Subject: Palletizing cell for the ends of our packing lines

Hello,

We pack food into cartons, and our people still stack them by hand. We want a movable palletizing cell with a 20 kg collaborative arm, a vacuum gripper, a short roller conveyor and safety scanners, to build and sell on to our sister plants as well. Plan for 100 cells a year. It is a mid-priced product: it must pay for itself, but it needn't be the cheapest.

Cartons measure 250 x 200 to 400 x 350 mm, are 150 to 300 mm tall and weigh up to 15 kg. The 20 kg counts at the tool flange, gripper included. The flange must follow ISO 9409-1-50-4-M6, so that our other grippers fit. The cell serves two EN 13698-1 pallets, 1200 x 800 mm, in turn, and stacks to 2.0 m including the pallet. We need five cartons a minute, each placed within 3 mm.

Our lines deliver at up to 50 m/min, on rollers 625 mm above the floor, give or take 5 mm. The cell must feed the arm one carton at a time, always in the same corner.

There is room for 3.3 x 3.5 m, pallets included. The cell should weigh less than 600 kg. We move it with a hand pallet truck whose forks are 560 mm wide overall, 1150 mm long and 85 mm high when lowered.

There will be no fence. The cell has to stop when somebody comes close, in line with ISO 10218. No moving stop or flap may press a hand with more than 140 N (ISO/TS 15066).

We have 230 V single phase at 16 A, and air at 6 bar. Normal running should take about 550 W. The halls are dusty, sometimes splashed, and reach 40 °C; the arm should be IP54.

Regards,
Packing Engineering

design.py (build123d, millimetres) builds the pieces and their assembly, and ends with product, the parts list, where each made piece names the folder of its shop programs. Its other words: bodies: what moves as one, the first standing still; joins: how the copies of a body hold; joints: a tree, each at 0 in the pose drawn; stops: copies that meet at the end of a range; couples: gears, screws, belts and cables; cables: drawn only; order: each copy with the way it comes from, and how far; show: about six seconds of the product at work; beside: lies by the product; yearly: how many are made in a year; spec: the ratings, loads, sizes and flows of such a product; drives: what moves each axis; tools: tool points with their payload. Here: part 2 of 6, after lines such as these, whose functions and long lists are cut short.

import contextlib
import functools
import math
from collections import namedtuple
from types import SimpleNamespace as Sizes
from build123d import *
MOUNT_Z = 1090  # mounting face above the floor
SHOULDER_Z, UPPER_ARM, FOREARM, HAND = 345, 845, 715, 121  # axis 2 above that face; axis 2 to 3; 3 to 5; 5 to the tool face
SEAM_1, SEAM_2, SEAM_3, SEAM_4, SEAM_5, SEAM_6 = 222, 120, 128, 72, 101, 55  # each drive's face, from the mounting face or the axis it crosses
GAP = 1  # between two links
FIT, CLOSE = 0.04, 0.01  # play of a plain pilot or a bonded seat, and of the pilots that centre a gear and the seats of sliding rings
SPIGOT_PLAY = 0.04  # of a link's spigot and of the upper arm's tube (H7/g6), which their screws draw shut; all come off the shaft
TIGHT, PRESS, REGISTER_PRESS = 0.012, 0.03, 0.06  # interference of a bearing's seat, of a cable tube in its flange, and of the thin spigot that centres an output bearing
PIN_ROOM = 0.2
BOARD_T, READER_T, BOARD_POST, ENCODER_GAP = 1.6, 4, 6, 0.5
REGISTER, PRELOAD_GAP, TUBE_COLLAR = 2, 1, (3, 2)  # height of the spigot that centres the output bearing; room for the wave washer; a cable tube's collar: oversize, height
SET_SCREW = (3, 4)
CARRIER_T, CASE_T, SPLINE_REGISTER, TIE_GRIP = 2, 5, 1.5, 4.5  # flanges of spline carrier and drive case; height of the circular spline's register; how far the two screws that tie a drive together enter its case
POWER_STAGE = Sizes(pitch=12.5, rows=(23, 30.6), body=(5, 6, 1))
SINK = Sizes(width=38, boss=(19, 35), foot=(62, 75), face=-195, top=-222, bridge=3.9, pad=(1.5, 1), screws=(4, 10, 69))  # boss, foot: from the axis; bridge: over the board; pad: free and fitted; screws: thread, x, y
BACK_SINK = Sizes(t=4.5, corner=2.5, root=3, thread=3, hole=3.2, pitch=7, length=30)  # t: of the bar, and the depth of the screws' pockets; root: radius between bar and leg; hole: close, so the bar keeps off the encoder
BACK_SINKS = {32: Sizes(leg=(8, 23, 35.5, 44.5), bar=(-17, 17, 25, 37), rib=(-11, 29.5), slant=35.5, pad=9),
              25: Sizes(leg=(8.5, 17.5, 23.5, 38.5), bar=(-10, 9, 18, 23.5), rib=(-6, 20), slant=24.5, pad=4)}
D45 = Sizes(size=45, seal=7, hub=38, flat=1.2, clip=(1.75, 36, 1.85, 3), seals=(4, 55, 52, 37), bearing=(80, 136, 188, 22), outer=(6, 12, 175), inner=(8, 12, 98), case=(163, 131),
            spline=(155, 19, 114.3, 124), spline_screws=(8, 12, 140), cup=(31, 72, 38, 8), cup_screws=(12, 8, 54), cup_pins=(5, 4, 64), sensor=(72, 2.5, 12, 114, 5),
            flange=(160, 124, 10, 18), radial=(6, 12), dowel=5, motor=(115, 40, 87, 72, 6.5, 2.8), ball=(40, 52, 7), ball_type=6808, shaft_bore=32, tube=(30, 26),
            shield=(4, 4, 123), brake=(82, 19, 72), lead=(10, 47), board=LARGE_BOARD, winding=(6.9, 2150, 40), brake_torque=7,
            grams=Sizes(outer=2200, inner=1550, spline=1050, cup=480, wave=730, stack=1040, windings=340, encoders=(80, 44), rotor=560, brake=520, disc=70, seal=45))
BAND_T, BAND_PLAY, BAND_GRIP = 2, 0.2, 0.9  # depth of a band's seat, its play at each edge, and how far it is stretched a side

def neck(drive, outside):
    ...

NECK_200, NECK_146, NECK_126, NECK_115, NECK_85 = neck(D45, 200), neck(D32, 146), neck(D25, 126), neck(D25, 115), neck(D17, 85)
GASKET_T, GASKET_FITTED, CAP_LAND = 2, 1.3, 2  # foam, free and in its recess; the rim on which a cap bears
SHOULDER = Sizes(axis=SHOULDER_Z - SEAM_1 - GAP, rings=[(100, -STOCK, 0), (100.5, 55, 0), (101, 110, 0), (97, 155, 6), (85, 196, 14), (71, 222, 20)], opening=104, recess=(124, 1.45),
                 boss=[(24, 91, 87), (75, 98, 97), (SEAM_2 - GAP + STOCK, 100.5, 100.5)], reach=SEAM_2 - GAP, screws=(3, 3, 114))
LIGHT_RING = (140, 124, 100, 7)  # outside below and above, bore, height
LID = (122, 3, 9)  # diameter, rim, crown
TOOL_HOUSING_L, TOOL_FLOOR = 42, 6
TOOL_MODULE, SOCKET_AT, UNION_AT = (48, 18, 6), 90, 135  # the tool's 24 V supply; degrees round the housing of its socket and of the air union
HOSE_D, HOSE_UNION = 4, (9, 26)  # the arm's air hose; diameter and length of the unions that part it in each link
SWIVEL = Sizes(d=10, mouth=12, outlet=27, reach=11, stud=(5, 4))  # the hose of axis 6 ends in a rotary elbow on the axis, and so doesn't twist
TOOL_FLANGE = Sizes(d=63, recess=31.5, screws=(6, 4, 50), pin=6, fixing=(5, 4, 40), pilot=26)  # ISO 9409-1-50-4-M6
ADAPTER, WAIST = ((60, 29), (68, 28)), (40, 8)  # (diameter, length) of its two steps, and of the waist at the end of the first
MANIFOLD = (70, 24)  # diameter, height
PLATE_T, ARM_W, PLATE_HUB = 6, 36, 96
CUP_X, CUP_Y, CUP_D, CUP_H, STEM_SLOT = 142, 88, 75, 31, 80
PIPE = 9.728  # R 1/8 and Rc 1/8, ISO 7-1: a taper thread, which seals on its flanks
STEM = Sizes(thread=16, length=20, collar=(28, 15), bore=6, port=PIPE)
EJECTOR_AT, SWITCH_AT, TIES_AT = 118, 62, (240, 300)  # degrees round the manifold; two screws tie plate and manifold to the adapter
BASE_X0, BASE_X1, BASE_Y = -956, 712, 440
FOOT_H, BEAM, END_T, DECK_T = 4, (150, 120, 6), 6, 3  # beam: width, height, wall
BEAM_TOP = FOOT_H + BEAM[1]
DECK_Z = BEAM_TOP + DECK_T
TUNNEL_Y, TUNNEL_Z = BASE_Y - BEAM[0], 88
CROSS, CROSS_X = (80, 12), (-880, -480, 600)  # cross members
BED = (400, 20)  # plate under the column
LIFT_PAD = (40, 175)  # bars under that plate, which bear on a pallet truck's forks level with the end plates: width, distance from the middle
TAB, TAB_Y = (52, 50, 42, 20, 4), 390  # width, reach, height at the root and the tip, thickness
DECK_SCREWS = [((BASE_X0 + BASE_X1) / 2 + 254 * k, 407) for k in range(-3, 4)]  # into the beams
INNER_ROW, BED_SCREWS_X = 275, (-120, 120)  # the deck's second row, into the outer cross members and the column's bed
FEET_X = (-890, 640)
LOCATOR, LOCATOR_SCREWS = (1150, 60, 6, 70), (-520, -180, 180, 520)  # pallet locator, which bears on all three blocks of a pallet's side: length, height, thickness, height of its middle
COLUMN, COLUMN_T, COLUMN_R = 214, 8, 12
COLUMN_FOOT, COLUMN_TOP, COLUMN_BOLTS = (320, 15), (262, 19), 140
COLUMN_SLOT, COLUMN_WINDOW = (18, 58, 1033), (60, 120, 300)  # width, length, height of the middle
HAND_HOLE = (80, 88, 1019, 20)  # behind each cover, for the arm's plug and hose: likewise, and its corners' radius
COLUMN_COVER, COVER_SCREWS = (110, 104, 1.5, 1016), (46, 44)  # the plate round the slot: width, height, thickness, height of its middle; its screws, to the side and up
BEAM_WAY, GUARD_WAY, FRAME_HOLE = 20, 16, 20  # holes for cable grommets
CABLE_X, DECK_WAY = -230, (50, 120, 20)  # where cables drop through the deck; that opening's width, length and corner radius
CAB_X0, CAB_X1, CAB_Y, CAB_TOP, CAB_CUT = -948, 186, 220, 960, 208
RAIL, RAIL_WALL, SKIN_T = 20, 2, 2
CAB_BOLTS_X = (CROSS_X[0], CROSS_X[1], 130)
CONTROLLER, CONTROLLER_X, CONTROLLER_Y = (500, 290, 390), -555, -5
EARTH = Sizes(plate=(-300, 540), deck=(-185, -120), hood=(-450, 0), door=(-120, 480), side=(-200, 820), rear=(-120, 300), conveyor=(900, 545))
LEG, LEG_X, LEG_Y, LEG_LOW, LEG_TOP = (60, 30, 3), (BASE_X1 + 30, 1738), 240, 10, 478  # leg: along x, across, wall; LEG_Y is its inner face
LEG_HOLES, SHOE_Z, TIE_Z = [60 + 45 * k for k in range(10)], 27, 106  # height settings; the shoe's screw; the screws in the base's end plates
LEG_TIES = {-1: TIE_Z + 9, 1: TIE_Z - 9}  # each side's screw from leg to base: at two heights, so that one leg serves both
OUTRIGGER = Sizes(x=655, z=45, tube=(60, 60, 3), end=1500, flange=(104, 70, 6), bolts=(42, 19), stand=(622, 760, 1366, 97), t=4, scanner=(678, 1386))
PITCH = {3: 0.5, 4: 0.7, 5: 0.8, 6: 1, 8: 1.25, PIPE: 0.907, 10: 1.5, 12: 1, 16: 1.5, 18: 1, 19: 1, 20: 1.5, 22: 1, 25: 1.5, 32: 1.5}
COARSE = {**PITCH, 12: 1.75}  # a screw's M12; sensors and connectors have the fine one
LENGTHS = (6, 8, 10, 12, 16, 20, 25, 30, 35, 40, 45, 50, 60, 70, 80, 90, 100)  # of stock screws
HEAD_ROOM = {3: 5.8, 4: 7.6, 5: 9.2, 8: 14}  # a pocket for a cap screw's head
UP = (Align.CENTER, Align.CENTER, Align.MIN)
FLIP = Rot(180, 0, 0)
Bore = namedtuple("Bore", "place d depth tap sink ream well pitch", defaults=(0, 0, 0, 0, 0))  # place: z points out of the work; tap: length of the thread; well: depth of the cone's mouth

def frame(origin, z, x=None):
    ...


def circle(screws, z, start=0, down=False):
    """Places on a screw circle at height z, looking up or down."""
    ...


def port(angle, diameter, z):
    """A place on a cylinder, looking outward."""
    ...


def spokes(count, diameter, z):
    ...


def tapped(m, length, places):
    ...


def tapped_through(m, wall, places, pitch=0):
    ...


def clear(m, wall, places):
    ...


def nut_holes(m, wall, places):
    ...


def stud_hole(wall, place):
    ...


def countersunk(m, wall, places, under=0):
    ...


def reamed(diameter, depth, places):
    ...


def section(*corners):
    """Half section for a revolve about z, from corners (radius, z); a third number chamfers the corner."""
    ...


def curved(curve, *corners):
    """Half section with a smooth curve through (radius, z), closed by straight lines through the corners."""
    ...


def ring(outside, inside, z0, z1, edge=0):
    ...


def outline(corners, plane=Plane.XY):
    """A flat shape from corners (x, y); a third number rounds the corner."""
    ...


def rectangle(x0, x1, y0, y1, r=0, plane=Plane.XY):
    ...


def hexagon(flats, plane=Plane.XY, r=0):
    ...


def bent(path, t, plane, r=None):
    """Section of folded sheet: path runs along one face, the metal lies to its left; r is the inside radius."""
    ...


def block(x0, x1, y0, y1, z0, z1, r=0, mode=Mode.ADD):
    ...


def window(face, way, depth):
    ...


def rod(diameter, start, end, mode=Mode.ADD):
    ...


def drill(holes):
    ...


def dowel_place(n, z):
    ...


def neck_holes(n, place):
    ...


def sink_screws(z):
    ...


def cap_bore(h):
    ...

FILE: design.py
def foam_ring(recess, inside, places):
    with BuildPart() as gasket:
        revolve(ring(recess - 0.4, inside, 0, GASKET_T), Axis.Z)
        drill([Bore(p, 3.2, GASKET_T) for p in places])
    return gasket.part


def make_gasket(h):
    return foam_ring(2 * (h.cap[0][0] - CAP_LAND), max(h.opening, cap_bore(h)), circle((3, 3, h.cap_circle), GASKET_T, 60))


def make_shoulder_gasket():
    return foam_ring(SHOULDER.recess[0], SHOULDER.opening + 1, circle(SHOULDER.screws, GASKET_T))


def make_band(n):
    """Drawn slack; it is stretched over the neck's screws. z = 0 is the neck's face."""
    with BuildPart() as band:
        revolve(ring(n.outside, n.outside - 2 * (BAND_T + BAND_GRIP), BAND_PLAY - n.width, -BAND_PLAY), Axis.Z)
    return band.part


def light_ring_holes():
    return clear(3, LIGHT_RING[3], circle(SHOULDER.screws, LIGHT_RING[3]))


def make_light_ring():
    below, above, bore, height = LIGHT_RING
    with BuildPart() as light:
        revolve(section((bore / 2, -5), (SHOULDER.opening / 2 - 0.1, -5, 0.4), (SHOULDER.opening / 2 - 0.1, 0), (below / 2, 0), (below / 2, 1.5), (above / 2, height), (bore / 2, height)), Axis.Z)
        drill(light_ring_holes())
    return light.part


def make_light_strip():
    """Stuck into the light ring's bore"""
    with BuildPart() as strip:
        revolve(ring(LIGHT_RING[2] - FIT, LIGHT_RING[2] - 3, -4.5, 3.5), Axis.Z)
    return strip.part


def make_shoulder_lid():
    diameter, rim, crown = LID
    with BuildPart() as lid:
        revolve(curved([(diameter / 2 - 8, rim), (diameter / 4, crown - 1.5), (2, crown)], (0, crown), (0, crown - 3), (LIGHT_RING[2] / 2 - 3, 0), (LIGHT_RING[2] / 2 - 3, -3),
                       (LIGHT_RING[2] / 2 - 0.3, -3), (LIGHT_RING[2] / 2 - 0.3, 0), (diameter / 2, 0), (diameter / 2, rim)), Axis.Z)
        drill(countersunk(3, rim, circle(SHOULDER.screws, rim)))
    return lid.part


# The tool end, in the frame of drive 6: z points toward the gripper.
TOOL_Z = HAND - SEAM_6
TOOL_SPLIT = GAP + TOOL_HOUSING_L


def tool_port(angle):
    return port(angle, NECK_85.outside, TOOL_SPLIT - 15)


def module_screws(z):
    return circle((3, 2, TOOL_MODULE[0] - 8), z, down=True)


def tool_housing_holes():
    floor = TOOL_SPLIT - TOOL_FLOOR
    return (neck_holes(NECK_85, Pos(0, 0, GAP) * FLIP) + clear(TOOL_FLANGE.fixing[0], TOOL_FLOOR, circle(TOOL_FLANGE.fixing, TOOL_SPLIT, 45))
            + tapped_through(12, 18.5, [tool_port(SOCKET_AT), tool_port(UNION_AT)]) + tapped_through(3, TOOL_FLOOR, [p * Pos(0, 0, -TOOL_FLOOR) * FLIP for p in module_screws(floor)]))


def make_tool_housing():
    n, floor = NECK_85, TOOL_SPLIT - TOOL_FLOOR
    seat = n.outside / 2 - BAND_T
    with BuildPart() as housing:
        revolve(section((n.bore / 2, GAP, 0.5), (seat, GAP, 0.5), (seat, GAP + n.width), (n.outside / 2, GAP + n.width), (n.outside / 2, TOOL_SPLIT, 1.5),
                        (TOOL_FLANGE.pilot / 2, TOOL_SPLIT, 0.5), (TOOL_FLANGE.pilot / 2, floor), (25, floor), (25, GAP + n.depth), (n.bore / 2, GAP + n.depth)), Axis.Z)
        drill(tool_housing_holes())
    return housing.part


def tool_flange_holes():
    f = TOOL_FLANGE
    return (tapped(6, 15, circle(f.screws, TOOL_Z)) + reamed(f.pin, 7, circle((0, 1, f.screws[2]), TOOL_Z, 45))
            + tapped(f.fixing[0], 11.5, circle(f.fixing, TOOL_SPLIT, 45, down=True)))


def make_tool_flange():
    """Its recess is blind, so it shuts the arm's end."""
    f = TOOL_FLANGE  # ISO 9409-1-50-4-M6
    with BuildPart() as flange:
        revolve(section((0, TOOL_SPLIT - 4), ((f.pilot - FIT) / 2, TOOL_SPLIT - 4, 0.5), ((f.pilot - FIT) / 2, TOOL_SPLIT), (f.d / 2, TOOL_SPLIT, 0.5), (f.d / 2, TOOL_Z, 1),
                        (f.recess / 2, TOOL_Z, 0.5), (f.recess / 2, TOOL_Z - 6), (0, TOOL_Z - 6)), Axis.Z)
        drill(tool_flange_holes())
    return flange.part


# ================================================================ drives: made pieces, all but the board and its transistors in the drive's frame
def spline_screws(d, z):
    return circle(d.spline_screws, z, 22.5, down=True)


def shield_screws(d, z):
    return circle(d.shield, z, 45, down=True)


def inner_screws(d, z):
    return circle(d.inner, z, 180 / d.inner[1])


def outer_screws(d, z):
    return circle(d.outer, z, 180 / d.outer[1])


def tie_screws(d, z):
    return circle((3, 2, d.outer[2]), z)


def tie_length(d):
    return max(n for n in LENGTHS if n <= d.bearing[3] + CARRIER_T + TIE_GRIP)


def tie_seat(d):
    return d.z_case - CARRIER_T - TIE_GRIP + tie_length(d)


def cup_pins(d, z):
    return circle(d.cup_pins, z, 22.5, down=True)


def brake_screws(d, z):
    return circle((3, 3, d.brake[2]), z, 30, down=True)


def posts(d, z):
    return circle((3, 3, d.board.circle), z, down=True)


def spline_thread(d):
    return 2.5 * d.spline_screws[0] + 1.5


def spline_carrier_holes(d):
    return (clear(d.outer[0], CARRIER_T, outer_screws(d, d.z_case)) + clear(3, CARRIER_T, tie_screws(d, d.z_case))
            + tapped(d.spline_screws[0], spline_thread(d), spline_screws(d, d.z_clip)))


def make_spline_carrier(d):
    """Pressed into the output bearing, it holds the circular spline round the flexspline, so that the gear is in mesh and in sight before the wave generator goes in."""
    flange, spigot, sleeve, bore = (d.bearing[2] - FIT) / 2, (d.case[0] + REGISTER_PRESS) / 2, (d.spline[0] - FIT) / 2, d.spline[3] / 2
    top, under, cone = d.z_case + REGISTER, d.z_case - CARRIER_T, d.z_clip + spline_thread(d) + 3 * PITCH[d.spline_screws[0]]
    with BuildPart() as carrier:
        revolve(section((sleeve - 1, top, 0.4), (spigot, top, 0.4), (spigot, d.z_case), (flange, d.z_case, 0.3), (flange, under, 0.3), (sleeve, under), (sleeve, d.z_clip, 0.5),
                        (bore, d.z_clip, 0.3), (bore, cone), (sleeve - 1, d.z_case)), Axis.Z)
        drill(spline_carrier_holes(d))
    return carrier.part


def drive_case_holes(d):
    m, top = d.spline_screws[0], d.z_case - CARRIER_T
    return (clear(d.outer[0], CASE_T, outer_screws(d, top)) + tapped_through(3, CASE_T, tie_screws(d, top)) + tapped(d.shield[0], 9, shield_screws(d, d.z_shield))
            + [Bore(p * FLIP, HEAD_ROOM[m], m) for p in spline_screws(d, d.z_spline - 1)])


def collar_radius(d):
    """The rotor's shoulders touch the inner rings only."""
    return d.ball[0] / 2 + 1.2


def make_drive_case(d):
    """Holds the rotor's seal and front bearing, and the stator. It slides over spline carrier and circular spline, which guide the wave generator into the flexspline; pockets clear their screws."""
    spline, stator, ball, m = d.spline[0] / 2, d.motor[0] / 2 + 0.025, (d.ball[1] + CLOSE) / 2, d.spline_screws[0]
    flange, body, motor = (d.bearing[2] - FIT) / 2, d.case[0] / 2 - 0.3, d.case[1] / 2
    step, top = d.z_spline - math.ceil(1.6 * m + 4), d.z_case - CARRIER_T
    throat, floor, seal, recess = collar_radius(d) + 0.7, d.z_front - PRELOAD_GAP, d.seals[1] / 2, d.z_seal + d.seals[0]
    with BuildPart() as case:
        revolve(section((spline, top, 0.8), (flange, top, 0.5), (flange, d.z_seat, 0.5), (body, d.z_seat), (body, step, 0.3), (motor, step),
                        (motor, d.z_shield, 0.5), (stator, d.z_shield, 0.5), (stator, d.z_stack), (stator - d.motor[5], d.z_stack), (stator - d.motor[5], d.z_wall), (throat, d.z_wall),
                        (throat, floor), (ball, floor), (ball, d.z_seal, 0.3), (seal, d.z_seal), (seal, recess, 0.4), (spline, recess)), Axis.Z)
        drill(drive_case_holes(d))
    return case.part


def hub_bore(d):
    """Radius of the D-bores in wave generator, brake hub and motor encoder."""
    return d.hub / 2


def shaft_flats(d):
    """Height of the two flats over the axis, and for each its shoulder and the shaft's end."""
    return hub_bore(d) - d.flat - CLOSE, ((d.z_spline, d.z_nose), (d.z_brake + 0.3, d.z_reader + ENCODER_GAP))


def clip_grooves(d):
    """Diameter and both flanks, before the wave generator and behind the brake's hub."""
    return [(d.clip[1], z, z + d.clip[2]) for z in (d.z_clip, d.z_back)]


def shaft_rounds(d):
    """What is ground on a rotor shaft, as (diameter, from, to): the seal's track and the two bearings' seats."""
    return (d.ball[0] - 0.06, d.z_seal - 0.5, d.z_spline), (d.ball[0] + TIGHT, d.z_front, d.z_seal - 0.5), (d.ball[0] + TIGHT, d.z_brake + 0.3, d.z_brake + d.ball[2])


def make_rotor_shaft(d, grooved=True, stock=0):
    """The seal's track is hardened, and ground without lead. The rear bearing's inner ring lies between the collar and the brake's hub with its circlip, and so holds the shaft both ways."""
    (track, seat, _), ends, collar, rotor = (size / 2 + stock for size, *_ in shaft_rounds(d)), hub_bore(d) - CLOSE, collar_radius(d), (d.motor[3] - FIT) / 2
    height, spans = shaft_flats(d)
    (step, rear), magnets, bearing = spans[1], (d.z_stack + 2, d.z_stack - d.motor[1] - 2), d.z_brake + d.ball[2]
    with BuildPart() as shaft:
        revolve(section((d.shaft_bore / 2, d.z_nose, 0.3), (ends, d.z_nose, 0.3), (ends, d.z_spline), (track, d.z_spline, 0.15), (track, d.z_seal), (seat, d.z_seal - 0.5), (seat, d.z_front),
                        (collar, d.z_front), (collar, magnets[0] + 2), (rotor + 2, magnets[0] + 2, 0.3), (rotor + 2, magnets[0]), (rotor, magnets[0]), (rotor, magnets[1], 0.5), (collar, magnets[1]),
                        (collar, bearing), (seat, bearing), (seat, step, 0.3), (ends, step), (ends, rear, 0.4), (d.shaft_bore / 2, rear, 0.3)), Axis.Z)
        for groove in clip_grooves(d) * grooved:
            revolve(ring(d.hub + 1, *groove), Axis.Z, mode=Mode.SUBTRACT)
        for span in spans:
            block(height, seat, -seat, seat, *sorted(span), mode=Mode.SUBTRACT)
    return shaft.part


def end_shield_holes(d):
    t = d.z_shield - d.z_brake
    return (clear(d.shield[0], t, shield_screws(d, d.z_brake)) + tapped_through(3, t + 2, brake_screws(d, d.z_brake) + posts(d, d.z_brake))
            + [Bore(p, d.lead[0], t + 2) for p in circle((0, 1, 2 * d.lead[1]), d.z_brake, 90, down=True)]
            + (tapped(BACK_SINK.thread, 2 * BACK_SINK.thread, back_sink_screws(d, d.z_brake)) if d.size in BACK_SINKS else []))


def make_end_shield(d):
    """Carries the brake, the board's posts and the rotor's locating bearing, which the brake clamps against a shoulder."""
    ball, pilot, floor, shoulder = (d.ball[1] + CLOSE) / 2, (d.motor[0] + 0.01) / 2, d.z_brake + d.ball[2], d.ball[1] / 2 - 1.5
    with BuildPart() as shield:
        revolve(section((pilot - 1.2, d.z_shield + 2), (pilot, d.z_shield + 2, 0.4), (pilot, d.z_shield), (d.case[1] / 2, d.z_shield, 0.3), (d.case[1] / 2, d.z_brake, 0.5),
                        (ball, d.z_brake, 0.4), (ball, floor), (shoulder, floor), (shoulder, d.z_shield), (pilot - 1.2, d.z_shield)), Axis.Z)
        drill(end_shield_holes(d))
    return shield.part


def tube_clearance(d):
    return d.tube[0] + (2 if d.size > 17 else 1)


def torque_sensor_holes(d):
    return (clear(d.inner[0], d.sensor[4], inner_screws(d, d.z_bearing + d.sensor[4]))
            + tapped_through(d.cup_screws[0], d.sensor[2], circle(d.cup_screws, d.z_cup, down=True), COARSE[d.cup_screws[0]]) + reamed(d.cup_pins[0], d.cup[3], cup_pins(d, d.z_cup)))


def make_torque_sensor(d):
    """A thin-walled cup between flexspline and output flange; the gauges lie inside its wall."""
    outside, wall, floor, flange, t = d.sensor
    r, top, pilot, nose = outside / 2, d.z_bearing + t, (d.bearing[0] - CLOSE) / 2, (d.cup[2] - CLOSE) / 2
    bore, seal, inside = tube_clearance(d) / 2, d.seals[3] / 2, d.z_cup + floor
    with BuildPart() as sensor:
        revolve(section((r - wall, top, 0.3), ((flange - CLOSE) / 2, top, 0.4), ((flange - CLOSE) / 2, d.z_bearing, 0.3), (pilot, d.z_bearing), (pilot, d.z_bearing - 2, 0.3), (r, d.z_bearing - 2),
                        (r, d.z_cup, 0.3), (nose, d.z_cup), (nose, d.z_cup - 3, 0.3), (bore, d.z_cup - 3), (bore, inside - d.seals[0]), (seal, inside - d.seals[0]), (seal, inside),
                        (r - wall, inside)), Axis.Z)
        drill(torque_sensor_holes(d))
    return sensor.part


def gauge_lead_radius(d):
    return d.sensor[0] / 2 - d.sensor[1] - 2


def output_flange_holes(d):
    outside, dish, web, rim = d.flange
    n = neck(d, 0)
    return (clear(d.inner[0], web, inner_screws(d, d.z_web)) + reamed(d.dowel, d.dowel + 2, [dowel_place(n, d.z_rim)])
            + tapped_through(d.radial[0], (outside - dish) / 2 + 0.2, spokes(d.radial[1], outside, GAP + rim / 2)) + [Bore(Pos(gauge_lead_radius(d), 0, d.z_web), 3, web)])


def make_output_flange(d):
    outside, dish, _, _ = d.flange
    r, back, floor = (outside - SPIGOT_PLAY) / 2, d.z_bearing + 1, d.z_bearing + d.sensor[4]
    with BuildPart() as flange:
        revolve(section((dish / 2, d.z_rim, 0.5), (r, d.z_rim, 0.8), (r, back, 0.5), (d.sensor[3] / 2, back, 0.4), (d.sensor[3] / 2, floor), (d.tube[0] / 2, floor, 0.3),
                        (d.tube[0] / 2, d.z_web, 0.5), (dish / 2, d.z_web)), Axis.Z)
        drill(output_flange_holes(d))
    return flange.part


def tube_end(d):
    return d.z_board - BOARD_T - 1


def tube_rounds(d):
    """What is ground on a cable tube, as (diameter, from, to): its seat, and the length on which the seals and the encoder lie."""
    floor = d.z_bearing + d.sensor[4]
    return (d.tube[0] + PRESS, floor - 1, d.z_web), (d.tube[0] - 2 * CLOSE, tube_end(d), floor - 1)


def make_cable_tube(d, stock=0):
    """Pressed into the output flange up to its collar; its far end runs in the output encoder's bearing. It shields the cables from the rotor. Two seals run on it: it is hardened, and ground without lead."""
    bore, (seat, outside) = d.tube[1] / 2, (size / 2 + stock for size, *_ in tube_rounds(d))
    collar, top, floor = (d.tube[0] + TUBE_COLLAR[0]) / 2, d.z_web + TUBE_COLLAR[1], d.z_bearing + d.sensor[4]
    with BuildPart() as tube:
        revolve(section((bore, top, 0.8), (collar, top, 0.3), (collar, d.z_web), (seat, d.z_web), (seat, floor), (outside, floor - 1),
                        (outside, tube_end(d), 0.3), (bore, tube_end(d), 0.4)), Axis.Z)
    return tube.part


def sink_levels():
    """Heights of the boss over the transistors, and of the bridge's underside."""
    board = D45.z_board - BOARD_T
    return board - POWER_STAGE.body[2] - SINK.pad[1], board - SINK.bridge


def heat_sink_holes():
    return clear(SINK.screws[0], SINK.face - SINK.top, [p * FLIP for p in sink_screws(SINK.face)])


def make_heat_sink():
    """It reaches over the board's edge, from the transistors to the casting."""
    (y0, y1), (y2, y3), (boss, bridge) = SINK.boss, SINK.foot, sink_levels()
    with BuildPart() as sink:
        with BuildSketch(Plane.YZ):
            Polygon((y0, SINK.top), (y3, SINK.top), (y3, SINK.face), (y2, SINK.face), (y2, bridge), (y1, bridge), (y1, boss), (y0, boss), align=None)
        extrude(amount=SINK.width / 2, both=True)
        drill(heat_sink_holes())
    return sink.part


def make_thermal_pad():
    """Drawn at its free thickness."""
    boss = sink_levels()[0]
    with BuildPart() as pad:
        block(1 - SINK.width / 2, SINK.width / 2 - 1, SINK.boss[0] + 0.5, SINK.boss[1] - 0.5, boss, boss + SINK.pad[0])
    return pad.part


def back_sink_levels(d):
    """Heights of the pad's seat, of the bar's other face, and of the rib's."""
    seat = d.z_board + SINK.pad[1]
    return seat, seat + BACK_SINK.t, d.z_back - GAP


def back_sink_screws(d, z):
    """Two, along the leg's longer side."""
    x0, x1, y0, y1 = BACK_SINKS[d.size].leg
    middle = Pos((x0 + x1) / 2, (y0 + y1) / 2, z) * Rot(0, 0, 90 * (y1 - y0 > x1 - x0))
    return [middle * p for p in circle((BACK_SINK.thread, 2, BACK_SINK.pitch), 0, down=True)]


def back_sink_holes(d):
    return [Bore(p * FLIP, BACK_SINK.hole, d.z_brake - back_sink_levels(d)[1]) for p in back_sink_screws(d, d.z_brake)]


def back_sink_pockets(d):
    return [Bore(p, HEAD_ROOM[BACK_SINK.thread], BACK_SINK.t) for p in back_sink_screws(d, back_sink_levels(d)[0])]


def back_sink_outline(d, root=BACK_SINK.root):
    s, r = BACK_SINKS[d.size], BACK_SINK.corner
    (x0, x1, _, y1), (tip, knee, inner, outer) = s.leg, s.bar
    return outline([(tip, inner), (knee, inner), (x1, s.slant), (x1, y1, r), (x0, y1, r), (x0, outer, root), (tip, outer)])


def back_sink_steps(d):
    """Height of each step, and the x and y from which the piece stands above it."""
    s, (_, bar, rib) = BACK_SINKS[d.size], back_sink_levels(d)
    return (rib, s.leg[0], s.leg[2]), (bar, *s.rib)


def make_back_sink(d):
    """The leg stands beside brake and motor plug, the rib beside the encoder's reader; the bar reaches in between that and the board."""
    (_, x1, _, y1), (tip, _, inner, _), seat = BACK_SINKS[d.size].leg, BACK_SINKS[d.size].bar, back_sink_levels(d)[0]
    with BuildPart() as sink:
        extrude(Pos(0, 0, seat) * back_sink_outline(d), d.z_brake - seat, dir=(0, 0, 1))
        for z, x, y in back_sink_steps(d):
            block(tip, x, inner, y1, z, d.z_brake, mode=Mode.SUBTRACT)
            block(x, x1, inner, y, z, d.z_brake, mode=Mode.SUBTRACT)
        drill(back_sink_holes(d) + back_sink_pockets(d))
    return sink.part


def make_back_pad(d):
    """Drawn at its free sizes; squeezed, it spreads over the bar's width."""
    (tip, knee, inner, outer), width, seat = BACK_SINKS[d.size].bar, BACK_SINKS[d.size].pad, back_sink_levels(d)[0]
    with BuildPart() as pad:
        block(tip, knee, (inner + outer - width) / 2, (inner + outer + width) / 2, seat - SINK.pad[0], seat)
    return pad.part


def make_power_transistor():
    with BuildPart() as transistor:
        Box(*POWER_STAGE.body, align=UP)
    return transistor.part


def make_driver_board(b):
    with BuildPart() as board:
        revolve(ring(b.d, b.hole, 0, BOARD_T), Axis.Z)
        for width, depth, angle in b.notches:
            window(rectangle(b.d / 2 - depth, b.d, -width / 2, width / 2, width / 2).rotate(Axis.Z, -angle), (0, 0, 1), 3)
        drill([Bore(p, 3.2, BOARD_T) for p in circle((3, 3, b.circle), BOARD_T)])
    return board.part


# ================================================================ drives: bought pieces
def turned(*corners, holes=()):
    with BuildPart() as piece:
        revolve(section(*corners), Axis.Z)
        if holes:
            drill(holes)
    return piece.part


def plain_ring(outside, inside, z0, z1, edge=0, holes=()):
    with BuildPart() as piece:
        revolve(ring(outside, inside, z0, z1, edge), Axis.Z)
        if holes:
            drill(holes)
    return piece.part


def driven_hub(d, *corners, holes=()):
    """Turned, with a D-bore; its first and last corner lie on the bore."""
    r, (low, high) = hub_bore(d), sorted((corners[0][1], corners[-1][1]))
    with BuildPart() as hub:
        revolve(section(*corners), Axis.Z)
        extrude((rectangle(r - d.flat, 2 * r, -r, r) & Face(Wire.make_circle(r + 0.5))).moved(Pos(0, 0, low)), high - low, dir=(0, 0, 1))
        if holes:
            drill(holes)
    return hub.part


def race(d, r):
    """The crossed rollers' track, drawn as one vee."""
    middle, depth = (d.z_bearing + d.z_case) / 2, d.bearing[3] / 5
    return [(r, d.z_case), (r, middle - depth), (r + depth, middle), (r, middle + depth), (r, d.z_bearing)]


def make_bearing_outer(d):
    """Its back is recessed for the spline carrier's spigot."""
    r, (first, *track), floor = d.bearing[2] / 2 - 0.01, race(d, d.bearing[1] / 2 + 0.04), d.z_case + REGISTER + 0.3
    return turned((d.case[0] / 2, d.z_case, 0.3), (d.case[0] / 2, floor), (first[0], floor), *track, (r, d.z_bearing, 0.6), (r, d.z_case, 0.6),
                  holes=clear(d.outer[0], d.bearing[3], outer_screws(d, d.z_bearing)) + clear(3, d.bearing[3], tie_screws(d, d.z_bearing))
                  + [Bore(p, HEAD_ROOM[3], d.z_bearing - tie_seat(d)) for p in tie_screws(d, d.z_bearing)])


def bearing_inner_holes(d):
    return tapped_through(d.inner[0], d.bearing[3], inner_screws(d, d.z_bearing))


def make_bearing_inner(d):
    r = d.bearing[0] / 2
    return turned(*race(d, d.bearing[1] / 2 - 0.04), (r, d.z_bearing, 0.6), (r, d.z_case, 0.6), holes=bearing_inner_holes(d))


def make_circular_spline(d):
    r, teeth, register, top = (d.spline[0] - CLOSE) / 2, d.spline[2] / 2 + 0.05, (d.spline[3] - CLOSE) / 2, d.z_clip + SPLINE_REGISTER
    return turned((teeth, d.z_spline, 0.6), (r, d.z_spline, 0.6), (r, d.z_clip, 0.3), (register, d.z_clip), (register, top, 0.3), (teeth + 0.4, top), (teeth, d.z_clip),
                  holes=clear(d.spline_screws[0], d.spline[1], spline_screws(d, d.z_spline)))


def cup_wall(d):
    return max(0.012 * d.spline[2], 0.6)


def make_flexspline(d):
    r, t, boss, floor, teeth = d.spline[2] / 2 - 0.1, cup_wall(d), d.cup[1] / 2, d.z_cup - d.cup[3], d.z_spline + d.spline[1]
    return turned((d.cup[2] / 2, d.z_cup), (boss, d.z_cup), (boss, d.z_cup - t), (r - t / 2, d.z_cup - t, 2 * t), (r - t / 2, teeth + t), (r, teeth), (r, d.z_spline),
                  (r - 1.5 * t, d.z_spline), (r - 1.5 * t, d.z_cup - 2 * t, 1.5 * t), (boss, d.z_cup - 2 * t), (boss, floor), (d.cup[2] / 2, floor),
                  holes=clear(d.cup_screws[0], d.cup[3], circle(d.cup_screws, floor, down=True)) + [Bore(p, d.cup_pins[0] + PIN_ROOM, d.cup[3]) for p in cup_pins(d, floor)])

def make_wave_generator(d):
    """Its collar stands round the circlip, and holds the seal that runs on the cable tube."""
    r, bore, front, balls = d.spline[2] / 2 - 0.2 - 1.5 * cup_wall(d), hub_bore(d), d.z_spline + d.spline[1], 0.41 * d.spline[2]
    gap, middle, seal, top = 0.025 * d.spline[2], d.z_spline + d.spline[1] * 0.7, d.seals[2] / 2, d.z_nose + 0.5 + d.seals[0]
    return driven_hub(d, (bore, d.z_spline), (r, d.z_spline), (r, front, 0.5), (balls + gap, front), (balls + gap, middle), (balls - gap, middle), (balls - gap, front),
                      (seal + 2, front), (seal + 2, top), (seal, top, 0.3), (seal, front), (bore, front))


def make_circlip(d):
    """DIN 471, as it sits in its groove; the gap looks at the shaft's flat."""
    t, groove = d.clip[:2]
    width = 0.09 * d.hub + 0.8
    with BuildPart() as clip:
        with BuildSketch(Plane.XY.offset(d.z_clip)):
            with Locations((-width / 4, 0)):
                Circle(groove / 2 + 0.75 * width)
            for s in (-1, 1):
                with Locations((groove / 2 + 1.2, s * 3.4)):
                    Rectangle(4.4, 3.6)
                    Circle(0.85, mode=Mode.SUBTRACT)
            Circle(groove / 2, mode=Mode.SUBTRACT)
            Rectangle(d.hub, 3.2, align=(Align.MIN, Align.CENTER), mode=Mode.SUBTRACT)
        extrude(amount=t)
    return clip.part


def make_wave_washer(d):
    """Drawn as a plain cone of its free height, 0.2 into the outer ring that it presses"""
    inner, outer, high = collar_radius(d) + 1, d.ball[1] / 2 - 0.3, PRELOAD_GAP + 0.2
    return turned((inner, 0), (outer, high - 0.3), (outer, high), (inner, 0.3))


def make_lip_seal(shaft, outside, width):
    """Its closed back lies on z = 0."""
    rim, lip, wall = outside / 2 + 0.1, shaft / 2 - 0.15, min(1.2, (outside - shaft) / 6)
    return turned((rim, 0, 0.3), (rim, width), (rim - wall, width), (rim - wall, wall), (lip + 1.5 * wall, wall), (lip + wall, width - 0.5), (lip, width - 0.5), (lip + 0.5, 0))


def make_stator(d):
    return plain_ring(d.motor[0], d.motor[2], d.z_stack - d.motor[1], d.z_stack)


def make_end_winding(d):
    outside, _, bore, _, end, rim = d.motor
    return plain_ring(outside - 2 * rim - 2, bore + 2.6, 0, end, 1)


def make_rotor(d):
    return plain_ring(d.motor[2] - 1.2, d.motor[3], d.z_stack - d.motor[1] - 2, d.z_stack + 2)


def make_ball_ring(ball, outer):
    bore, outside, width = ball
    between = bore + 0.32 * (outside - bore)
    return plain_ring(outside, between + 0.1, 0, width, 0.3) if outer else plain_ring(between, bore, 0, width)


def brake_hub(d):
    return collar_radius(d), d.brake[2] / 2 - 3


def make_brake_body(d):
    """Its back is recessed round the circlip."""
    (hub, disc), z, back, recess = brake_hub(d), d.z_brake, d.z_back, hub_bore(d) + 5.2
    return turned((hub + 1.5, z), (d.brake[0] / 2, z), (d.brake[0] / 2, back, 0.5), (recess, back), (recess, back + 2.5), (hub + 1.5, back + 2.5),
                  (hub + 1.5, z - 6), (disc + 0.5, z - 6), (disc + 0.5, z - 2), (hub + 1.5, z - 2), holes=clear(3, d.brake[1], brake_screws(d, back)))


def make_brake_disc(d):
    """The hub lies between the locating bearing and a circlip, and so takes the wave generator's pull. The disc floats on the hub's splines; the two are drawn as one"""
    (hub, disc), z, back, bore = brake_hub(d), d.z_brake, clip_grooves(d)[1][2], hub_bore(d)
    return driven_hub(d, (bore, z), (hub, z), (hub, z - 2.2), (disc, z - 2.2), (disc, z - 5.8), (hub, z - 5.8), (hub, back), (bore, back))


def encoder_diameter(d):
    return d.brake[2] - 7


def output_ring_diameter(d):
    """It turns inside the pins that stand through the large board."""
    return min(encoder_diameter(d), 48)


def motor_ring(d):
    return d.z_reader + ENCODER_GAP, d.z_reader + ENCODER_GAP + 5


def output_ring(d):
    return d.z_reader - READER_T - 5, d.z_reader - READER_T - ENCODER_GAP


def set_screw_holes(diameter, span, seats):
    """Radial, from an encoder ring's rim down to the shaft; seats: (angle, radius)."""
    rim = diameter / 2
    return [Bore(port(angle, diameter, sum(span) / 2), SET_SCREW[0], rim - r + 0.4, rim - r + 0.4) for angle, r in seats]


def motor_encoder_holes(d):
    return set_screw_holes(encoder_diameter(d), motor_ring(d), ((0, shaft_flats(d)[0]), (90, hub_bore(d) - CLOSE)))


def output_encoder_holes(d):
    return set_screw_holes(output_ring_diameter(d), output_ring(d), [(angle, d.tube[0] / 2 - CLOSE) for angle in (60, 180)])


def make_motor_encoder(d):
    (low, high), r = motor_ring(d), encoder_diameter(d) / 2
    return driven_hub(d, (hub_bore(d), low), (r, low), (r, high), (hub_bore(d), high), holes=motor_encoder_holes(d))


def encoder_race(d, side):
    """The track of the output encoder's own ball bearing, drawn as one vee."""
    r, middle = d.tube[0] / 2 + 1.5 + 0.03 * side, d.z_reader - READER_T / 2
    return [(r, d.z_reader - READER_T), (r, middle - 1), (r + 1, middle), (r, middle + 1), (r, d.z_reader)]


def make_output_encoder(d):
    (low, high), r, bore, track = output_ring(d), output_ring_diameter(d) / 2, d.tube[0] / 2, encoder_race(d, -1)
    return turned((bore, low), (r, low), (r, high), (track[0][0], high), *track[1:], (bore, d.z_reader, 0.3), holes=output_encoder_holes(d))


def make_encoder_reader(d):
    low = d.z_reader - READER_T
    with BuildPart() as reader:
        for k in range(3):
            extrude(rectangle(0, d.board.circle / 2 + 3.5, -3.5, 3.5, 3, Plane.XY.offset(low)).rotate(Axis.Z, 120 * k), READER_T, dir=(0, 0, 1))
        rod(encoder_diameter(d) + 3, (0, 0, low), (0, 0, d.z_reader))
        revolve(section((0, low), *encoder_race(d, 1), (0, d.z_reader)), Axis.Z, mode=Mode.SUBTRACT)
        drill(clear(3, READER_T, posts(d, low)))
    return reader.part


def make_gauge_strip(d):
    r, low = d.sensor[0] / 2 - d.sensor[1] - 0.02, d.z_cup + d.sensor[2] + 1
    with BuildPart() as strip:
        revolve(ring(2 * r, 2 * r - 0.5, low, d.z_bearing), Axis.Z)
        with Locations((0, 0, (low + d.z_bearing) / 2)), PolarLocations(r - 0.45, 4, start_angle=45):
            Box(0.5, 3, 4)
    return strip.part


def make_shaft_seal(d):
    outside, lip, top, low = d.bearing[2] / 2 + 0.15, d.flange[0] / 2 - 0.25, -1, -1 - d.seal
    return turned((outside, top), (outside, low, 0.4), (outside - 1.5, low), (outside - 1.5, top - 1.5), (lip + 2.5, top - 1.5), (lip + 1.5, low + 1), (lip, low + 1), (lip + 1, top))


def make_standoff(length):
    with BuildPart() as post:
        extrude(hexagon(5.5), length, dir=(0, 0, 1))
        rod(3, (0, 0, -6), (0, 0, 0))
        rod(3, (0, 0, length - 8), (0, 0, length), Mode.SUBTRACT)
    return post.part


def make_screw(kind, m, length):
    head, high, key = {"ISO4762": {3: (5.5, 3, 2.5), 4: (7, 4, 3), 5: (8.5, 5, 4), 6: (10, 6, 5), 8: (13, 8, 6), 10: (16, 10, 8), 12: (18, 12, 10)},
                       "ISO10642": {3: (6.72, 0, 2), 4: (8.96, 0, 2.5), 5: (11.2, 0, 3), 6: (13.44, 0, 4)},
                       "ISO7380": {4: (7.6, 2.2, 2.5), 5: (9.5, 2.75, 3), 6: (10.5, 3.3, 4)}}[kind][m]
    top = {"ISO4762": [(m / 2, 0), (head / 2, 0), (head / 2, high, m / 10)], "ISO10642": [(m / 2, (m - head) / 2), (head / 2, 0)],
           "ISO7380": [(m / 2, 0), (head / 2, 0), (head / 2, 0.15 * high), (0.4 * head, 0.65 * high), (0.22 * head, high)]}[kind]
    with BuildPart() as screw:
        revolve(section((0, -length), (m / 2, -length, 0.1 * m), *top, (0, high)), Axis.Z)
        extrude(hexagon(key, Plane.XY.offset(high)), 0.45 * m, dir=(0, 0, -1), mode=Mode.SUBTRACT)
    return screw.part


def make_set_screw(m, length):
    with BuildPart() as screw:
        revolve(section((0, -length), (m / 2, -length, 0.12 * m), (m / 2, 0), (0, 0)), Axis.Z)
        extrude(hexagon(m / 2), 0.4 * m, dir=(0, 0, -1), mode=Mode.SUBTRACT)
    return screw.part


def make_dowel(diameter, length):
    return turned((0, 0), (diameter / 2, 0, diameter / 10), (diameter / 2, length, diameter / 10), (0, length))


def make_diamond_pin(diameter, length):
    """Its shank is pressed in, and its upper half is relieved along x, so that it only clocks."""
    r = diameter / 2
    with BuildPart() as pin:
        add(make_dowel(diameter, length))
        rod(diameter + TIGHT, (0, 0, 1), (0, 0, length / 2))
        for s in (-1, 1):
            extrude(outline([(s * 0.2 * r, -r), (s * 0.75 * r, 0), (s * 0.2 * r, r), (s * diameter, r), (s * diameter, -r)], Plane.XY.offset(length / 2)), length, dir=(0, 0, 1), mode=Mode.SUBTRACT)
    return pin.part


# ================================================================ gripper, in the frame of drive 6
ADAPTER_END = TOOL_Z + ADAPTER[0][1] + ADAPTER[1][1]
PLATE_Z = ADAPTER_END + MANIFOLD[1]
CUP_Z = PLATE_Z + PLATE_T + STEM.collar[1]
CUPS = [(CUP_X, CUP_Y), (-CUP_X, CUP_Y), (-CUP_X, -CUP_Y), (CUP_X, -CUP_Y)]
CUP_ANGLES = [math.degrees(math.atan2(y, x)) for x, y in CUPS]
PORT_ANGLES = (*CUP_ANGLES, EJECTOR_AT, SWITCH_AT)
MANIFOLD_PLUG = Pos(0, 0, ADAPTER_END - 3) * FLIP


def gripper_ties(z):
    return [Rot(0, 0, angle) * Pos(TOOL_FLANGE.screws[2] / 2, 0, z) for angle in TIES_AT]


def adapter_holes():
    f = TOOL_FLANGE
    return (clear(6, ADAPTER_END - TOOL_Z, circle(f.screws, ADAPTER_END)) + reamed(f.pin + 2 * CLOSE, 7, circle((0, 1, f.screws[2]), TOOL_Z, 45, down=True))
            + tapped(4, 11.5, gripper_ties(ADAPTER_END)) + [Bore(port(135, ADAPTER[0][0], TOOL_Z + 12), 5, ADAPTER[0][0] / 2 - 10)])


def adapter_waist():
    """Diameter, and both flanks."""
    return WAIST[0], TOOL_Z + ADAPTER[0][1] - WAIST[1], TOOL_Z + ADAPTER[0][1]


def make_tool_adapter(grooved=True):
    (d0, l0), (d1, _), pilot, bore = *ADAPTER, (TOOL_FLANGE.recess - FIT) / 2, 12
    with BuildPart() as adapter:
        revolve(section((bore, TOOL_Z - 5, 0.5), (pilot, TOOL_Z - 5, 0.5), (pilot, TOOL_Z), (d0 / 2, TOOL_Z, 1), (d0 / 2, TOOL_Z + l0), (d1 / 2, TOOL_Z + l0, 1), (d1 / 2, ADAPTER_END, 1),
                        (bore, ADAPTER_END, 0.5)), Axis.Z)
        if grooved:
            revolve(ring(d0 + 1, *adapter_waist()), Axis.Z, mode=Mode.SUBTRACT)
        drill(adapter_holes())
    return adapter.part


def manifold_port(angle):
    return port(angle, MANIFOLD[0], ADAPTER_END + MANIFOLD[1] / 2)


def manifold_holes():
    """The six Rc 1/8 ports meet in a chamber, which a plug shuts."""
    return (clear(6, MANIFOLD[1], circle(TOOL_FLANGE.screws, PLATE_Z)) + clear(4, MANIFOLD[1], gripper_ties(PLATE_Z)) + [Bore(MANIFOLD_PLUG, 16, 20, 7)]
            + [Bore(manifold_port(a), STEM.port, 10.5, 8) for a in PORT_ANGLES] + [Bore(manifold_port(a), 6, MANIFOLD[0] / 2 - 5) for a in PORT_ANGLES])


def make_manifold():
    r, pilot = MANIFOLD[0] / 2, 12 - FIT / 2
    with BuildPart() as manifold:
        revolve(section((0, ADAPTER_END - 3), (pilot, ADAPTER_END - 3, 0.5), (pilot, ADAPTER_END), (r, ADAPTER_END, 1), (r, PLATE_Z, 1), (0, PLATE_Z)), Axis.Z)
        drill(manifold_holes())
    return manifold.part


def make_screw_plug():
    with BuildPart() as plug:
        revolve(section((0, -5), (8, -5, 0.8), (8, 0), (10.5, 0), (10.5, 3, 0.5), (0, 3)), Axis.Z)
        extrude(hexagon(8, Plane.XY.offset(3)), 5, dir=(0, 0, -1), mode=Mode.SUBTRACT)
    return plug.part


def make_gripper_plate():
    reach = math.hypot(CUP_X, CUP_Y)
    with BuildPart() as plate:
        with BuildSketch():
            Circle(PLATE_HUB / 2)
            for angle in CUP_ANGLES[:2]:
                SlotCenterToCenter(2 * reach + 8, ARM_W, rotation=angle)
            fillet([v for v in vertices() if abs(math.hypot(v.X, v.Y) - PLATE_HUB / 2) < 0.01 and abs(v.Y) > 1], 6)
            for angle in CUP_ANGLES:  # the cups slide in these slots
                with Locations(Rot(0, 0, angle) * Pos(reach + 2 - STEM_SLOT / 2, 0)):
                    SlotCenterToCenter(STEM_SLOT, STEM.thread + 0.5, mode=Mode.SUBTRACT)
        extrude(amount=PLATE_T)
        drill(clear(6, PLATE_T, circle(TOOL_FLANGE.screws, PLATE_T)) + clear(4, PLATE_T, gripper_ties(PLATE_T)))
    return plate.part


def make_cup_holder():
    """z = 0 bears on the plate's underside, and z points toward the cup."""
    (collar, high), r = STEM.collar, STEM.thread / 2
    return turned((STEM.port / 2, -STEM.length), (r, -STEM.length, 0.8), (r, 0), (collar / 2, 0), (collar / 2, high - 7, 1), (10, high - 5), (10, high), (r, high), (r, high - 7),
                  (STEM.bore / 2, high - 7), (STEM.bore / 2, 8 - STEM.length), (STEM.port / 2, 8 - STEM.length))


def make_cup_bellows():
    r = CUP_D / 2
    return turned((3, -6), (STEM.thread / 2, -6), (STEM.thread / 2, 0), (20, 0), (21, 5), (r - 4, 11), (r - 4, 13), (23, 19), (23, 21), (20, 21), (20, 18), (r - 8, 12), (18, 6), (3, 6))


def make_cup_lip():
    r = CUP_D / 2
    return turned((20, 21), (24, 21), (r, CUP_H - 1.5), (r, CUP_H), (r - 3, CUP_H), (20, 23.5))


def make_cup_knob():
    with BuildPart() as knob:
        revolve(ring(30, STEM.thread, 0, 10, 1), Axis.Z)
        with PolarLocations(17, 6):
            Cylinder(4, 30, mode=Mode.SUBTRACT)
    return knob.part


def make_fitting(elbow=False, body=(13, 14)):
    """Push-in fitting on an R 1/8 stud; the elbow's mouth looks along x."""
    with BuildPart() as fitting:
        revolve(section((0, -6), (PIPE / 2, -6, 0.5), (PIPE / 2, 0), (body[0] / 2, 0), (body[0] / 2, body[1], 1), (0, body[1])), Axis.Z)
        if elbow:
            rod(11, (0, 0, 7.5), (18, 0, 7.5))
            rod(6.1, (0, 0, 7.5), (18, 0, 7.5), Mode.SUBTRACT)
        rod(4.5 if elbow else 6.1, (0, 0, -6), (0, 0, 8 if elbow else body[1]), Mode.SUBTRACT)
    return fitting.part


def make_ejector():
    """The non-return valve in its suction bore and the release valve in its body are not drawn"""
    with BuildPart() as ejector:
        rod(PIPE, (0, 0, -6), (0, 0, 6))
        rod(14, (0, 0, 0), (0, 0, 8))
        block(-5, 26, -8, 8, 8, 32, 3)
        rod(4.1, (0, 0, -6), (0, 0, 20), Mode.SUBTRACT)
        rod(4.1, (-5, 0, 20), (26, 0, 20), Mode.SUBTRACT)  # air in at +x, out at -x
    return ejector.part


def make_vacuum_switch():
    with BuildPart() as switch:
        rod(PIPE, (0, 0, -6), (0, 0, 6))
        rod(14, (0, 0, 0), (0, 0, 8))
        block(-8, 20, -8, 8, 8, 26, 3)
    return switch.part


def make_tool_socket():
    """M12 x 1, IEC 61076-2-101."""
    return turned((0, -10), (6, -10), (6, 0), (7.5, 0), (7.5, 2, 0.5), (6, 2), (6, 10, 0.5), (0, 10))


def make_tool_plug():
    """Angled, on the M12 socket; its lead leaves along -x."""
    with BuildPart() as plug:
        revolve(section((6, 3), (7.5, 3, 0.5), (7.5, 13), (6, 13), (6, 25, 2), (0, 25), (0, 10), (6, 10)), Axis.Z)
        rod(9, (0, 0, 19), (-20, 0, 19))
    return plug.part


def make_air_union():
    return turned((2.05, -10), (6, -10), (6, 0), (7.5, 0), (7.5, 4, 0.5), (5, 4), (5, 8), (2.05, 8))


MODULE_TOP = TOOL_SPLIT - TOOL_FLOOR - TOOL_MODULE[2]


def make_swivel():
    """Its stud only carries it. The collet and its two ball bearings are not drawn"""
    s, (m, length) = SWIVEL, SWIVEL.stud
    with BuildPart() as swivel:
        revolve(section((0, s.mouth), (s.d / 2, s.mouth, 0.8), (s.d / 2, MODULE_TOP), (m / 2, MODULE_TOP), (m / 2, MODULE_TOP + length, 0.5), (0, MODULE_TOP + length)), Axis.Z)
        rod(HOSE_D + 3, (0, 0, s.outlet), (s.reach, 0, s.outlet))
        rod(HOSE_D + 0.1, (0, 0, s.mouth), (0, 0, s.outlet + 2.5), Mode.SUBTRACT)
        rod(HOSE_D + 0.1, (0, 0, s.outlet), (s.reach, 0, s.outlet), Mode.SUBTRACT)
    return swivel.part


def swivel_seat():
    return tapped_through(SWIVEL.stud[0], TOOL_MODULE[2], [Pos(0, 0, MODULE_TOP) * FLIP])


def make_tool_module():
    """It lies on the tool housing's floor."""
    (length, width, height), floor = TOOL_MODULE, TOOL_SPLIT - TOOL_FLOOR
    with BuildPart() as module:
        block(-length / 2, length / 2, -width / 2, width / 2, floor - height, floor, 7)
        drill(clear(3, height, module_screws(MODULE_TOP)) + swivel_seat())
    return module.part


# ================================================================ base and column; x and z as in the cell
def looking(way, *points):
    return [frame(p, way) for p in points]


def box_tube(width, height, wall, plane, length, r):
    face = rectangle(-width / 2, width / 2, -height / 2, height / 2, r, plane) - rectangle(wall - width / 2, width / 2 - wall, wall - height / 2, height / 2 - wall, r - wall, plane)
    extrude(face, length, dir=plane.z_dir)


def pan(x, y, flanges, t):
    """Sheet on z = 0, x by y about the origin, with a flange up from each edge; the corners are notched."""
    for (a, b), high, plane in (((x, y), flanges[0], Plane.XZ), ((y, x), flanges[1], Plane.YZ)):
        extrude(bent([(-a / 2, high), (-a / 2, 0), (a / 2, 0), (a / 2, high)], t, plane), b / 2 - 2 * t - 1, both=True)
    block(2 * t - x / 2, x / 2 - 2 * t, 2 * t + 1 - y / 2, y / 2 - 2 * t - 1, 0, t)


BEAM_Y = BASE_Y - BEAM[0] / 2
BEAM_X0, BEAM_X1 = BASE_X0 + END_T, BASE_X1 - END_T
BEAM_CABLE_Z = 99  # above the forks; the beams' round corners begin at 112


def outrigger_bolts(y, side):
    return looking((0, side, 0), *((OUTRIGGER.x + i * OUTRIGGER.bolts[0], side * y, OUTRIGGER.z + j * OUTRIGGER.bolts[1]) for i in (-1, 1) for j in (-1, 1)))


def locator_screws(y, side):
    return looking((0, side, 0), *((x, side * y, LOCATOR[3]) for x in LOCATOR_SCREWS))


def beam_ways(side):
    """Where leads come in from the tunnel, and go out into the outrigger."""
    return [frame((CABLE_X - 40, side * TUNNEL_Y, BEAM_CABLE_Z), (0, -side, 0)), frame((OUTRIGGER.x, side * BASE_Y, OUTRIGGER.z), (0, side, 0))]


def base_beam_holes(side):
    wall = BEAM[2]
    return (tapped_through(5, wall, looking((0, 0, 1), *((x, side * y, BEAM_TOP) for x, y in DECK_SCREWS)))
            + tapped_through(10, wall, looking((0, 0, -1), *((x, side * BEAM_Y, FOOT_H) for x in FEET_X)))
            + tapped_through(6, wall, outrigger_bolts(BASE_Y, side)) + tapped_through(5, wall, locator_screws(BASE_Y, side))
            + tapped_through(18, wall, looking((0, side, 0), (0, side * BASE_Y, LOCATOR[3])))
            + [Bore(p, BEAM_WAY, wall) for p in beam_ways(side)])


def make_base_beam(side):
    with BuildPart() as beam:
        box_tube(*BEAM, Plane((BEAM_X0, side * BEAM_Y, FOOT_H + BEAM[1] / 2), x_dir=(0, 1, 0), z_dir=(1, 0, 0)), BEAM_X1 - BEAM_X0, 2 * BEAM[2])
        drill(base_beam_holes(side))
    return beam.part


def inner_row(z, along):
    return looking((0, 0, 1), *((x, s * INNER_ROW, z) for x in along for s in (-1, 1)))


def cross_member_holes():
    return tapped_through(6, CROSS[1], cabinet_bolts(CROSS[1] / 2, [0])) + tapped_through(5, CROSS[1], inner_row(CROSS[1] / 2, [0]))


def make_cross_member():
    with BuildPart() as member:
        Box(CROSS[0], 2 * TUNNEL_Y, CROSS[1])
        drill(cross_member_holes())
    return member.part


def column_bolts(z):
    return looking((0, 0, 1), *((i * COLUMN_BOLTS, j * COLUMN_BOLTS, z) for i in (-1, 0, 1) for j in (-1, 0, 1) if i or j))


def cabinet_bolts(z, along=CAB_BOLTS_X):
    return looking((0, 0, 1), *((x, s * (CAB_Y - RAIL / 2), z) for x in along for s in (-1, 1)))


def column_bed_holes():
    return tapped_through(10, BED[1], column_bolts(BED[1])) + tapped_through(6, BED[1], cabinet_bolts(BED[1], CAB_BOLTS_X[2:])) + tapped(5, 10, inner_row(BED[1], BED_SCREWS_X))


def make_column_bed():
    with BuildPart() as bed:
        block(-BED[0] / 2, BED[0] / 2, -TUNNEL_Y, TUNNEL_Y, 0, BED[1])
        drill(column_bed_holes())
    return bed.part


def make_lifting_pad():
    with BuildPart() as pad:
        Box(BED[0], LIFT_PAD[0], BEAM_TOP - BED[1] - TUNNEL_Z, align=UP)
    return pad.part


def end_plate_holes():
    """For the front scanner at one end, and the conveyor's legs at the other."""
    places = [(s * 30, TIE_Z) for s in (-1, 1)] + [(s * (LEG_Y + LEG[1] / 2), z) for s, z in LEG_TIES.items()]
    return tapped_through(6, END_T, looking((0, 0, 1), *((y, z, END_T) for y, z in places)))


def make_end_plate():
    y, top = BASE_Y, BEAM_TOP
    with BuildPart() as plate:
        extrude(outline([(-y, FOOT_H, 10), (-TUNNEL_Y, FOOT_H, 10), (-TUNNEL_Y, TUNNEL_Z, 10), (TUNNEL_Y, TUNNEL_Z, 10), (TUNNEL_Y, FOOT_H, 10), (y, FOOT_H, 10), (y, top, 4), (-y, top, 4)]),
                END_T, dir=(0, 0, 1))
        drill(end_plate_holes())
    return plate.part


def make_floor_tab():
    width, reach, root, tip, t = TAB
    with BuildPart() as tab:
        extrude(bent([(-width / 2, root), (-width / 2, 0), (width / 2, 0), (width / 2, root)], t, Plane.YZ), reach, dir=(1, 0, 0))
        window(outline([(0, root), (reach, tip), (reach, root)], Plane.XZ), (0, 1, 0), width)
        drill([Bore(Pos(reach * 0.56, 0, t), 14, t)])
    return tab.part


def controller_screws(z):
    return looking((0, 0, 1), *((CONTROLLER_X + i * (CONTROLLER[0] / 2 + 15), CONTROLLER_Y + j * 125, z) for i in (-1, 1) for j in (-1, 1)))


def deck_screws(z):
    return looking((0, 0, 1), *((x, s * y, z) for x, y in DECK_SCREWS for s in (-1, 1))) + inner_row(z, (*CROSS_X[::2], *BED_SCREWS_X))


def make_deck():
    with BuildPart() as deck:
        block(BASE_X0, BASE_X1, -BASE_Y, BASE_Y, 0, DECK_T, 6)
        width, length, r = DECK_WAY
        block(CABLE_X - width / 2, CABLE_X + width / 2, -length / 2, length / 2, 0, DECK_T, r, Mode.SUBTRACT)
        drill(clear(5, DECK_T, deck_screws(DECK_T)) + clear(10, DECK_T, column_bolts(DECK_T)) + clear(6, DECK_T, cabinet_bolts(DECK_T))
              + nut_holes(5, DECK_T, controller_screws(DECK_T)) + stud_hole(DECK_T, Pos(*EARTH.deck, DECK_T)))
    return deck.part


def locator_holes():
    return countersunk(5, LOCATOR[2], looking((0, 0, 1), *((p.position.X, 0, LOCATOR[2]) for p in locator_screws(0, 1))))


def make_pallet_locator():
    length, height, t, _ = LOCATOR
    with BuildPart() as locator:
        block(-length / 2, length / 2, -height / 2, height / 2, 0, t, 8)
        drill(locator_holes() + [Bore(Pos(0, 0, t), 26, t)])
    return locator.part


COLUMN_Z0, COLUMN_Z1 = DECK_Z + COLUMN_FOOT[1], MOUNT_Z - COLUMN_TOP[1]


def column_cover_screws(x):
    return looking((-1, 0, 0), *((x, i * COVER_SCREWS[0], COLUMN_COVER[3] + j * COVER_SCREWS[1]) for i in (-1, 1) for j in (-1, 1)))


def column_half_holes():
    return tapped_through(4, COLUMN_T, column_cover_screws(-COLUMN / 2))


def make_column_cover():
    (width, height, t, z), (slot, length, middle), face = COLUMN_COVER, COLUMN_SLOT, Plane.YZ.offset(-COLUMN / 2)
    with BuildPart() as cover:
        extrude(rectangle(-width / 2, width / 2, z - height / 2, z + height / 2, 3, face), t, dir=(-1, 0, 0))
        window(rectangle(-slot / 2, slot / 2, middle - length / 2, middle + length / 2, slot / 2, face), (1, 0, 0), t + 1)
        drill(clear(4, t, column_cover_screws(-COLUMN / 2 - t)))
    return cover.part


def make_column_half():
    half = COLUMN / 2
    with BuildPart() as shell:
        extrude(bent([(0, half), (-half, half), (-half, -half), (0, -half)], COLUMN_T, Plane.XY.offset(COLUMN_Z0), COLUMN_R), COLUMN_Z1 - COLUMN_Z0, dir=(0, 0, 1))
        for width, length, z, r in (HAND_HOLE, (*COLUMN_WINDOW, COLUMN_WINDOW[0] / 2)):
            window(rectangle(-width / 2, width / 2, z - length / 2, z + length / 2, r, Plane.YZ.offset(-half)), (1, 0, 0), COLUMN_T + 1)
        drill(column_half_holes())
    return shell.part


def make_column_foot():
    size, t = COLUMN_FOOT
    with BuildPart() as plate:
        block(-size / 2, size / 2, -size / 2, size / 2, 0, t, 15)
        drill([Bore(Pos(0, 0, t), 150, t)] + column_foot_holes())
    return plate.part


def column_foot_holes():
    return clear(10, COLUMN_FOOT[1], column_bolts(COLUMN_FOOT[1]))
